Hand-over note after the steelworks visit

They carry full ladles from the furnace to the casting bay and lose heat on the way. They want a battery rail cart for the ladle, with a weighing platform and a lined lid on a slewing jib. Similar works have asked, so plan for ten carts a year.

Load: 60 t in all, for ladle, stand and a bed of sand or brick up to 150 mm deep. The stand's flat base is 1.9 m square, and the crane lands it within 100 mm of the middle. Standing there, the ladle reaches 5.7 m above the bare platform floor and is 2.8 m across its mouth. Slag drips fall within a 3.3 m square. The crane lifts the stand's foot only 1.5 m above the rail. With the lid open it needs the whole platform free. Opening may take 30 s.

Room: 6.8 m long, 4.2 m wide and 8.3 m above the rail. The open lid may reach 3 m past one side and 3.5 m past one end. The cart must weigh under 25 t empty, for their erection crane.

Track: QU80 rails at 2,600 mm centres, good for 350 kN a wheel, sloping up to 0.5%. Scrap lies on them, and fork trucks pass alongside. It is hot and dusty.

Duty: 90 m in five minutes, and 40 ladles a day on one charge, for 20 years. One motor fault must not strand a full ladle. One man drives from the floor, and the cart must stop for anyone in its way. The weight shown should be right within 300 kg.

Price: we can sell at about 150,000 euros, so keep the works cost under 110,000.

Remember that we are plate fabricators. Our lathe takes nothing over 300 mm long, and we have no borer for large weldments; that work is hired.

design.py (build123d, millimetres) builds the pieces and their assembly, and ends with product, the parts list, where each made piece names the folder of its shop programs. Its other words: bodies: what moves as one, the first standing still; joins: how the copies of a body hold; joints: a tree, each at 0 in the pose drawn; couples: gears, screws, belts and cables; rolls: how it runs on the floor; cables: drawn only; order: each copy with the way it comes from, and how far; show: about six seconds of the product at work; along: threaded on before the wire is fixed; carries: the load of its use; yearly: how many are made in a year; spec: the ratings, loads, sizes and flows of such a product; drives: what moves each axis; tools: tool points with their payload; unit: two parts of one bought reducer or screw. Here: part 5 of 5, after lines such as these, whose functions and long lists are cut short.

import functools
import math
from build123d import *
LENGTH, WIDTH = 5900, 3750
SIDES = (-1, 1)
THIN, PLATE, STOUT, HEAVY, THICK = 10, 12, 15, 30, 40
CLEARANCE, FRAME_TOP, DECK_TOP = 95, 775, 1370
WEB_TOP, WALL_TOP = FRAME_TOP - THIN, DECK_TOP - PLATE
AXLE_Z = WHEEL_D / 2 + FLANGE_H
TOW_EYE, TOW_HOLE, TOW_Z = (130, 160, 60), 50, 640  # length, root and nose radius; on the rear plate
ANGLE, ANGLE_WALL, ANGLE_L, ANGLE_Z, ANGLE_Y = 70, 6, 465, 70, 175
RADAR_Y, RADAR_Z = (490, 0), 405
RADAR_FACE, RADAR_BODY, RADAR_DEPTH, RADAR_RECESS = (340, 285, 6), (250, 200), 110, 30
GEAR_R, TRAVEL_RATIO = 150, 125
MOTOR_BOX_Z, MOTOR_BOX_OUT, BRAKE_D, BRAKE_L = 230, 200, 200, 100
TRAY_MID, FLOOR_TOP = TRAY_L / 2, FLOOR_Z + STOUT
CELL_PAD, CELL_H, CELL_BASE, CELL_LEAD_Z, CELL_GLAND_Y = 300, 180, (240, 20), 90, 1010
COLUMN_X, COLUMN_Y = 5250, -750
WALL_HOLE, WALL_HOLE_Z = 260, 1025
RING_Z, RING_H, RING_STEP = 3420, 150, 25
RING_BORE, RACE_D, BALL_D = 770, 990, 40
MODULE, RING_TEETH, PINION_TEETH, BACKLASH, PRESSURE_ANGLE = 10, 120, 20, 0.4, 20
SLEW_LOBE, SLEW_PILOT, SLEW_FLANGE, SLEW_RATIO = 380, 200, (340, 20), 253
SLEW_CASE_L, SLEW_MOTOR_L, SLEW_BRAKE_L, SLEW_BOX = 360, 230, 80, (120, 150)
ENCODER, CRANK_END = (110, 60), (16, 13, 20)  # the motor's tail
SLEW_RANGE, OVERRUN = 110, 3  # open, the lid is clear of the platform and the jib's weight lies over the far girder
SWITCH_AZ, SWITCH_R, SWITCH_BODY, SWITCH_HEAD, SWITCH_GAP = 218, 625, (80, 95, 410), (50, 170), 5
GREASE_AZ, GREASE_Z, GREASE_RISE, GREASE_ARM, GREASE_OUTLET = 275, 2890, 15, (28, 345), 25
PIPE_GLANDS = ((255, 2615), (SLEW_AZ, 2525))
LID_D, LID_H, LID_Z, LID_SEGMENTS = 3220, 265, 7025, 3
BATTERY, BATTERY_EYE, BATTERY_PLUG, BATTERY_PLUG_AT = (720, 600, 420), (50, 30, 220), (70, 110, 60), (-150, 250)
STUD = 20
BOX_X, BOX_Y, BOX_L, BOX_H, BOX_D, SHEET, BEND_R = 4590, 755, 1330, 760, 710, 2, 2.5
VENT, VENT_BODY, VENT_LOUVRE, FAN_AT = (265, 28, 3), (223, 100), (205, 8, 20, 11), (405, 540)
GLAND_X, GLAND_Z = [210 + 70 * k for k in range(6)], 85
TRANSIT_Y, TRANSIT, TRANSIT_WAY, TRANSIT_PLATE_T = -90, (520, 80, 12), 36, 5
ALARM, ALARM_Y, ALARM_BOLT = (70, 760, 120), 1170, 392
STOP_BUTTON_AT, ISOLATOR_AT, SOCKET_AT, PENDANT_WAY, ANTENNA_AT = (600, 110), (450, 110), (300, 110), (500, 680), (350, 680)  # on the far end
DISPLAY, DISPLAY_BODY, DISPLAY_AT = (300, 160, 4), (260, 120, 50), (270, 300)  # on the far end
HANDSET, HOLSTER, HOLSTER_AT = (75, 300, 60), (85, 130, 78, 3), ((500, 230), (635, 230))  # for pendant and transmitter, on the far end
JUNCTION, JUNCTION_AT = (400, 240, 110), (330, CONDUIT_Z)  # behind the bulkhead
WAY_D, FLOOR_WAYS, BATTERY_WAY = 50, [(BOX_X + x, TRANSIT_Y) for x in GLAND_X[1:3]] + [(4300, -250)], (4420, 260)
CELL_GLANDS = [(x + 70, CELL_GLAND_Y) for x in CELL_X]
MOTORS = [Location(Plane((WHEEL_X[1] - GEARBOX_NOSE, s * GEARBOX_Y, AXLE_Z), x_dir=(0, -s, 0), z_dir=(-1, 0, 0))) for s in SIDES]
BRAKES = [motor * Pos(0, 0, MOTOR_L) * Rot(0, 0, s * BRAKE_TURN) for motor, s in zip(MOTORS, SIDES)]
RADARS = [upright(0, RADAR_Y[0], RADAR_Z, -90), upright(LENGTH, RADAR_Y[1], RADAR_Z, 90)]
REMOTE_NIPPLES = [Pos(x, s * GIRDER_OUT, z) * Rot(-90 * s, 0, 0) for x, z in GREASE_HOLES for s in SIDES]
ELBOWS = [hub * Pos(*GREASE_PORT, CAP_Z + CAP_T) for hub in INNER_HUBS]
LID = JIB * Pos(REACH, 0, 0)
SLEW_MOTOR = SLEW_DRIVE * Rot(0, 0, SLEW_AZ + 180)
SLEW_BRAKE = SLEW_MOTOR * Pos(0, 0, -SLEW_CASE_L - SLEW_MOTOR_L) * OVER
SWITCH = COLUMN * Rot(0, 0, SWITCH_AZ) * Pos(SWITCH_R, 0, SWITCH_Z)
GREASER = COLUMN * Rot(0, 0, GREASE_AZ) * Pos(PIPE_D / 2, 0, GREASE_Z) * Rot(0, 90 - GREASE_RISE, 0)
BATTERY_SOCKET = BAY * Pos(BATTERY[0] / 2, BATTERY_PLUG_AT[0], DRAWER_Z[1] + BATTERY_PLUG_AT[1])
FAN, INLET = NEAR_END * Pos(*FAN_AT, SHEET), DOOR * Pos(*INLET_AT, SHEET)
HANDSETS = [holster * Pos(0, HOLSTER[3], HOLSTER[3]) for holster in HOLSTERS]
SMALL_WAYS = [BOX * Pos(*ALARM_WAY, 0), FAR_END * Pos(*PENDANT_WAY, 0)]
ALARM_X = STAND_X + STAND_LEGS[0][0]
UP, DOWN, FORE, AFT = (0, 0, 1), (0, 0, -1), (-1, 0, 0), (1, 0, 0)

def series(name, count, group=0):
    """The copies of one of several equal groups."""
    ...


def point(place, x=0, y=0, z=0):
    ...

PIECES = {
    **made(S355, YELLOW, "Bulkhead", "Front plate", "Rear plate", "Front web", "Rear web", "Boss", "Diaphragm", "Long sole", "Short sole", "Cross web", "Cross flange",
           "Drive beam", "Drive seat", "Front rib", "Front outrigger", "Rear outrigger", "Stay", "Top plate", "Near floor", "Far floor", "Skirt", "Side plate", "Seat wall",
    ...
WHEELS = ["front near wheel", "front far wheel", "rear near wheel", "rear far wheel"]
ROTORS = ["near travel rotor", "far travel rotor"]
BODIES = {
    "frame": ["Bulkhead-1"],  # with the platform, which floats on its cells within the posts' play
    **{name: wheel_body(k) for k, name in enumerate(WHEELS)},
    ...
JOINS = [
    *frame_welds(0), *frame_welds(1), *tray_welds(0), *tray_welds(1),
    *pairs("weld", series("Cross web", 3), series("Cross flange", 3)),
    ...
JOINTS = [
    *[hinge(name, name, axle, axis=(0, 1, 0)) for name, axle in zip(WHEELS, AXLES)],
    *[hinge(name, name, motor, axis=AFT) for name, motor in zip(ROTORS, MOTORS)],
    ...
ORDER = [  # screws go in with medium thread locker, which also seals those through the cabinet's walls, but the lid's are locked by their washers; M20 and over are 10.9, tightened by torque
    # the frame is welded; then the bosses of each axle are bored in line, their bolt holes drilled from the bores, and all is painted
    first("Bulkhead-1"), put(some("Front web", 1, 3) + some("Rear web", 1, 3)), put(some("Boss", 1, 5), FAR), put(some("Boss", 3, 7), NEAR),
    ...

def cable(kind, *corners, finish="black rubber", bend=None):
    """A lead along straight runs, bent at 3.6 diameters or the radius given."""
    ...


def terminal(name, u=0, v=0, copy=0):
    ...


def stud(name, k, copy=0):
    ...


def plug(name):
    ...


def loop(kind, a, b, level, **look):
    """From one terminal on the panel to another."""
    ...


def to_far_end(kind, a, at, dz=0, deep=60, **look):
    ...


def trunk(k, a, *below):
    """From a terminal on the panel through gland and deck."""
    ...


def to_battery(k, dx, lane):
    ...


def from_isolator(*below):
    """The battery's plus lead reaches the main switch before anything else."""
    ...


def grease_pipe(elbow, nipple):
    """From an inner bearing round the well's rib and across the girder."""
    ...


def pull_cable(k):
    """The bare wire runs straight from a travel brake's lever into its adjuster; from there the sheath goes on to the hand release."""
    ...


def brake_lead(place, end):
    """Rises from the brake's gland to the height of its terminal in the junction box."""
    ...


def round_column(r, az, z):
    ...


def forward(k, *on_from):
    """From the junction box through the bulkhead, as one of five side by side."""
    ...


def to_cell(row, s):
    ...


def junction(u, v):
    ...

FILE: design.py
def wiring():
    red, blue, grey = (dict(finish=f"{colour} plastic") for colour in ("red", "blue", "light grey"))
    boxes = [point(motor, MOTOR_BOX_OUT, 0, MOTOR_BOX_Z) for motor in MOTORS]
    brake_ends, control_end, switch_end, radar_end = [junction(u, -70) for u in (-170, 40)], junction(-100, 0), junction(-100, 70), junction(0, 70)
    way_x, way_y = FLOOR_WAYS[-1]
    (switch_az, switch_z), (slew_az, slew_z) = PIPE_GLANDS
    slew_box = point(SLEW_MOTOR, SLEW_BOX[1], 0, -SLEW_CASE_L - SLEW_BOX[0])
    switch_foot, outlet = point(SWITCH, SWITCH_BODY[0] / 2, 0, -SWITCH_BODY[2]), point(GREASER, -GREASE_ARM[0] / 2, 0, GREASE_ARM[1] - GREASE_OUTLET)
    alarm_way, pendant_way, pendant = point(SMALL_WAYS[0]), point(SMALL_WAYS[1]), point(HANDSETS[0], 0, HANDSET[1], HANDSET[2] / 2)
    alarm_out, pendant_in = plug("alarm"), terminal("Controller", 80, 30)
    fan_out, fan_in = terminal("Converter", 0, 25), point(FAN, z=-VENT_BODY[1])
    battery_data, battery_end = point(BATTERY_SOCKET, BATTERY_PLUG[0] / 2, -BATTERY_PLUG[1] / 2, 20), junction(BATTERY_WAY[1] - JUNCTION_AT[0], 70)
    slew_leads = [(point(SLEW_BRAKE, r, 0, z), point(SLEW_BRAKE, lane, 0, z), point(SLEW_MOTOR, lane, 0, -SLEW_CASE_L - SLEW_BOX[0] - 55))
                  for r, z, lane in ((75 + STUD, SLEW_BRAKE_L / 2, 125), (ENCODER[0] / 2, SLEW_BRAKE_L + ENCODER[1] / 2, 140))]
    return [
        from_isolator(*to_battery(0, -15, 400)),
        trunk(1, stud("Travel inverter", 2), (boxes[0][0], TRANSIT_Y, AXLE_Z), boxes[0]),
        trunk(2, stud("Travel inverter", 2, 1), (BOX_X + GLAND_X[2], 150, AXLE_Z), (boxes[1][0], 150, AXLE_Z), boxes[1]),
        trunk(3, stud("Travel inverter", 1), *to_battery(3, 15, 300)),
        trunk(4, terminal("Controller", -60, 35), (BOX_X + GLAND_X[4], way_y, FRAME_TOP + 150), (way_x, way_y, FRAME_TOP + 150), (way_x, way_y, control_end[2]), (way_x, *control_end[1:]), control_end),
        trunk(5, stud("Slew inverter", 2), (COLUMN_X + 20, TRANSIT_Y, WALL_HOLE_Z), (COLUMN_X + 20, COLUMN_Y, WALL_HOLE_Z), (COLUMN_X + 20, COLUMN_Y, WALL_TOP), (COLUMN_X, COLUMN_Y, slew_z),
              round_column(390, slew_az, slew_z), round_column(390, slew_az, slew_box[2]), slew_box),
        to_far_end("battery", stud("Fuse", 0), ISOLATOR_AT, 9, **red),
        loop("battery", stud("Fuse", 1), stud("Contactor", 0), 240, **red), loop("battery", stud("Contactor", 1), stud("Contactor", 0, 1), 240, **red),
        loop("link", stud("Fuse", 1), stud("Branch fuses", 0), 190, **red), loop("link", stud("Branch fuses", 1), stud("Contactor", 0, 2), 215, **red),
        to_far_end("link", stud("Contactor", 1, 2), SOCKET_AT, -10, **red), to_far_end("link", stud("Travel inverter", 1, 1), SOCKET_AT, 2, **blue),
        loop("wire", stud("Contactor", 1, 1), stud("Branch fuses", 2), 200, **red), loop("wire", stud("Contactor", 0), stud("Branch fuses", 4), 220, **red),
        loop("wire", stud("Branch fuses", 5), stud("Precharge relay", 1), 232, **red), loop("wire", stud("Precharge relay", 0), terminal("Precharge resistor", -25), 170, **red),
        loop("wire", terminal("Precharge resistor", 25), stud("Contactor", 1), 200, **red),
        *[loop("link", stud("Contactor", 1, 1), stud("Travel inverter", 0, k), 260 + 20 * k, **red) for k in (0, 1)],
        loop("link", stud("Travel inverter", 1), stud("Travel inverter", 1, 1), 210, **blue),
        loop("wire", stud("Branch fuses", 3), stud("Slew inverter", 0), 200, **red), loop("wire", stud("Travel inverter", 1, 1), stud("Slew inverter", 1), 180, **blue),
        loop("wire", stud("Branch fuses", 5), terminal("Converter", -80, 25), 220, **red), loop("wire", stud("Slew inverter", 1), terminal("Converter", -80, -25), 170, **blue),
        *[loop("wire", a, b, 170 + 4 * k, **grey) for k, (a, b) in enumerate([
            (terminal("Converter", 40, -25), plug("aux")), (terminal("Converter", 80, -25), terminal("Controller", 40, 35)),
            (terminal("Converter", 0, -25), terminal("Safety relay", 30, 40)), (terminal("Safety relay", -30, -40), plug("supply")),
            (terminal("Safety relay", 30, -40), terminal("Controller", -80, 15)), (terminal("Safety relay", -30, 0), terminal("Contactor", 0, -30, 1)),
            (terminal("Contactor", -30, -30, 1), terminal("Contactor", 30, -30)), (terminal("Contactor", 0, -30), plug("contactor")),
            (terminal("Controller", -40, -35), terminal("Contactor", 0, -30, 2)),
            (terminal("Safety relay", 0, -20), terminal("Precharge relay", 18, -14)), (terminal("Controller", 0, -35), terminal("Precharge relay", -18, -14)),
            (terminal("Controller", 0, 35), terminal("Receiver", 0, -30)), (terminal("Controller", -80, -35), plug("inputs")),
            (terminal("Controller", -80, -10), plug("brakes")), (terminal("Slew inverter", -40, 20), plug("slew_brake")),
            (terminal("Controller", -25, 35), terminal("Slew inverter", 40, 60)),
            (terminal("Slew inverter", -40, 60), terminal("Travel inverter", 60, 100, 1)), (terminal("Travel inverter", -60, 100, 1), terminal("Travel inverter", 60, 100))])],
        to_far_end("wire", terminal("Safety relay", 30, 0), STOP_BUTTON_AT, -6, **grey), to_far_end("wire", terminal("Receiver", 60, -30), STOP_BUTTON_AT, 6, **grey),
        to_far_end("wire", terminal("Controller", 40, -35), SOCKET_AT, 13, **grey), to_far_end("wire", terminal("Receiver", 60, 30), ANTENNA_AT, deep=12),
        to_far_end("wire", terminal("Controller", 80, -10), DISPLAY_AT, -20, DISPLAY_BODY[2], **grey), to_far_end("wire", terminal("Safety relay", 0, 40), DISPLAY_AT, 20, DISPLAY_BODY[2], **grey),
        cable("wire", fan_out, (fan_in[0], *fan_out[1:]), (fan_in[0], fan_in[1] + 60, fan_in[2]), fan_in, **grey),
        cable("signal", alarm_out, (BOX_X + 150, *alarm_out[1:]), (BOX_X + 150, *alarm_way[1:]), (ALARM_X + ALARM[0] / 2, *alarm_way[1:]), **grey),
        cable("signal", pendant_in, (pendant_way[0], *pendant_in[1:]), (pendant_way[0], pendant_in[1], pendant_way[2]), (pendant_way[0], pendant_way[1] + 70, pendant_way[2]),
              (pendant_way[0], pendant_way[1] + 70, pendant_way[2] - 50), (*pendant[:2], pendant[2] + 35), pendant),  # its coils are left out
        *[brake_lead(place, end) for place, end in zip(BRAKES, brake_ends)],
        forward(0, (400, RADAR_Y[0]), (400, RADAR_Y[0], RADAR_Z), point(RADARS[0], 0, 0, -RADAR_DEPTH)),
        *[forward(k, (480, s * 800), (CELL_GLANDS[0][0], s * 800), *to_cell(0, s)) for k, s in zip((2, 1), SIDES)],
        *[forward(k, (3150, s * CELL_GLAND_Y), *to_cell(1, s)) for k, s in zip((3, 4), SIDES)],
        cable("signal", radar_end, (5600, *radar_end[1:]), (5600, RADAR_Y[1], RADAR_Z), point(RADARS[1], 0, 0, -RADAR_DEPTH)),
        cable("signal", switch_foot, (*switch_foot[:2], switch_foot[2] - 25), round_column(300, switch_az + 7, GREASE_Z), round_column(300, switch_az, switch_z), (COLUMN_X, COLUMN_Y, switch_z),
              (COLUMN_X - 60, COLUMN_Y, WALL_HOLE_Z), (COLUMN_X - 60, way_y, WALL_HOLE_Z), (way_x - 16, way_y, WALL_HOLE_Z), (way_x - 16, way_y, switch_end[2]), (way_x - 16, *switch_end[1:]), switch_end,
              finish="#d8c8b8 plastic"),
        cable("signal", battery_data, (battery_data[0], BATTERY_WAY[1], battery_data[2]), (*BATTERY_WAY, battery_data[2]), (*BATTERY_WAY, battery_end[2]), battery_end),
        *[cable("wire", *corners) for corners in slew_leads],
        *pull_cable(0), *pull_cable(1),
        *[grease_pipe(elbow, nipple) for elbow, nipple in zip(ELBOWS, REMOTE_NIPPLES)],
        cable("signal", outlet, (*outlet[:2], RING_Z + THIN), round_column(RACE_D / 2 - 1, GREASE_AZ, RING_Z + THIN), finish="copper"),  # the grease pipe
    ]


product = {
    "name": "60 t ladle transfer cart with slewing lid",
    "yearly": 10,
    "pieces": PIECES,
    "bodies": BODIES,
    "joins": JOINS,
    "joints": JOINTS,
    "couples": [
        *[{"follows": rotor, "drive": wheel, "ratio": TRAVEL_RATIO, "between": [f"Gearbox input-{k + 1}", f"Gearbox output-{k + 1}"], "unit": True}
          for k, (rotor, wheel) in enumerate(zip(ROTORS, WHEELS[2:]))],
        {"follows": "pinion", "drive": "slew", "ratio": -RING_TEETH / PINION_TEETH, "between": ["Pinion-1", "Outer ring-1"]},
        {"follows": "slew rotor", "drive": "pinion", "ratio": SLEW_RATIO, "between": ["Slew rotor-1", "Slew output-1"], "unit": True},
    ],
    "rolls": {"along": AFT, "wheels": [[name, f"Wheel-{k + 1}"] for k, name in enumerate(WHEELS)]},
    "drives": [  # the inverters hold the travel drives' peak to the couplings' rating
        *[{"joint": wheel, "by": [f"Travel motor-{k + 1}", f"Travel rotor-{k + 1}"], "rated": 4200, "peak": 5000, "speed": 69, "brake": True} for k, wheel in enumerate(WHEELS[2:])],
        {"joint": "slew", "by": ["Slew motor-1", "Slew rotor-1"], "rated": 6000, "peak": 10000, "speed": 5.7, "brake": True},
    ],
    "tools": [{"on": "Tray floor-1", "at": [TRAY_MID, 0, FLOOR_TOP], "payload_kg": 60000}, {"on": "Lining-1", "at": point(LID, z=LID_Z), "payload_kg": 0}],
    "carries": [{"on": series("Tray floor", 2), "newtons": 590000}],
    # 72 V rail, isolated from the frame: battery, 460 Ah, 240 A peak, through its plug, the main switch, the 250 A fuse and contactors 1 and 2 in series to the travel inverters.
    # Branch fuses: 10 A to the converter, ahead of the contactors; 30 A to the slew inverter, behind them; 80 A through contactor 3 to the charging socket.
    # Precharge: from the 10 A fuse through the precharge relay and 33 ohms (2.5 A) round contactor 1 only. The safety relay feeds that relay's coil, and the controller
    # closes it, after contactor 2, until the inverters' links are up and contactor 1 has closed. Nothing bridges contactors 2 and 3; after a stop the links bleed down.
    # The controller closes contactor 3 only while the socket's pilot contact is made, and then keeps contactor 1 and the precharge relay open: the socket is dead without a plug, and the cart stands with one.
    # 24 V rail: converter, 15 A; it supplies controller, display, receiver, safety relay, fan (0.8 A), radars, limit switch and, by plug aux, the relay board's inputs and alarm.
    # Travel motors (90 A, 110 A peak) and their Hall sensors: one travel inverter each, by a hybrid cable of 3 x 25 mm2.
    # Slew motor (13 A, 22 A peak), its Hall sensors and its encoder: slew inverter, by a hybrid cable inside the column, which also brings the brake's 24 V from relay K3.
    # Travel brakes (2 x 1.9 A): relay K2, by the control cable and the junction box. Alarm (0.6 A): relay K4. Coil of contactor 1 (0.5 A): relay K1.
    # Radars and both heads of the limit switch: the controller's inputs. Load cells (10 V, 0.1 A): the summing card in the junction box, and from there as data.
    # These and the battery's management reach the controller by the junction box and the control cable. Pendant and receiver: its inputs. Inverters and display: its CAN line.
    # Stop: two channels run from the safety relay through the stop button, the receiver's stop contacts and, by the controller's terminal rail, the pendant's stop.
    # The display's key switch takes the receiver out of both when the pendant is chosen. The safety relay feeds the coil of contactor 2 and, by plug supply, coils and
    # contacts of K1 to K3, so a stop takes the current from both contactors and all brakes whatever a relay does. It closes again only on the display's reset button,
    # and only if the mirror contacts of both contactors have opened. Without power, the lever on the rear plate frees the travel brakes by two pull cables, for towing.
    # The controller slews only while the cart stands, and travels only while the limit switch sees a flag: at creep speed, if it is the one for the open lid.
    # With the lid open it also locks the travel drives while the load cells, before taring, feel less than half the platform's weight.
    # Grey leads have two cores or more, drawn as one, and the ties along all cables and pipes are left out
    "cables": wiring(),
    "order": ORDER,
    "show": [
        {"move": {"slew": -SLEW_RANGE}, "seconds": 1.5},
        {"move": {"slew": 0}, "seconds": 1.5},
        {"move": {"roll": -2000}, "seconds": 2},
        {"move": {"slew": -SLEW_RANGE}, "seconds": 1.5},
    ],
    "spec": {
        "size": [ANGLE + LENGTH + TOW_EYE[0], WIDTH, None],
        "grams": 20700000,
        "volts": 72, "watts": 12000,
        "flows": [{"of": "grease", "bar": 20, "in": point(GREASER, z=GREASE_ARM[1] - 15), "out": point(GREASER, x=-10, z=GREASE_ARM[1] - GREASE_OUTLET), "bore": 6}],
    },
}
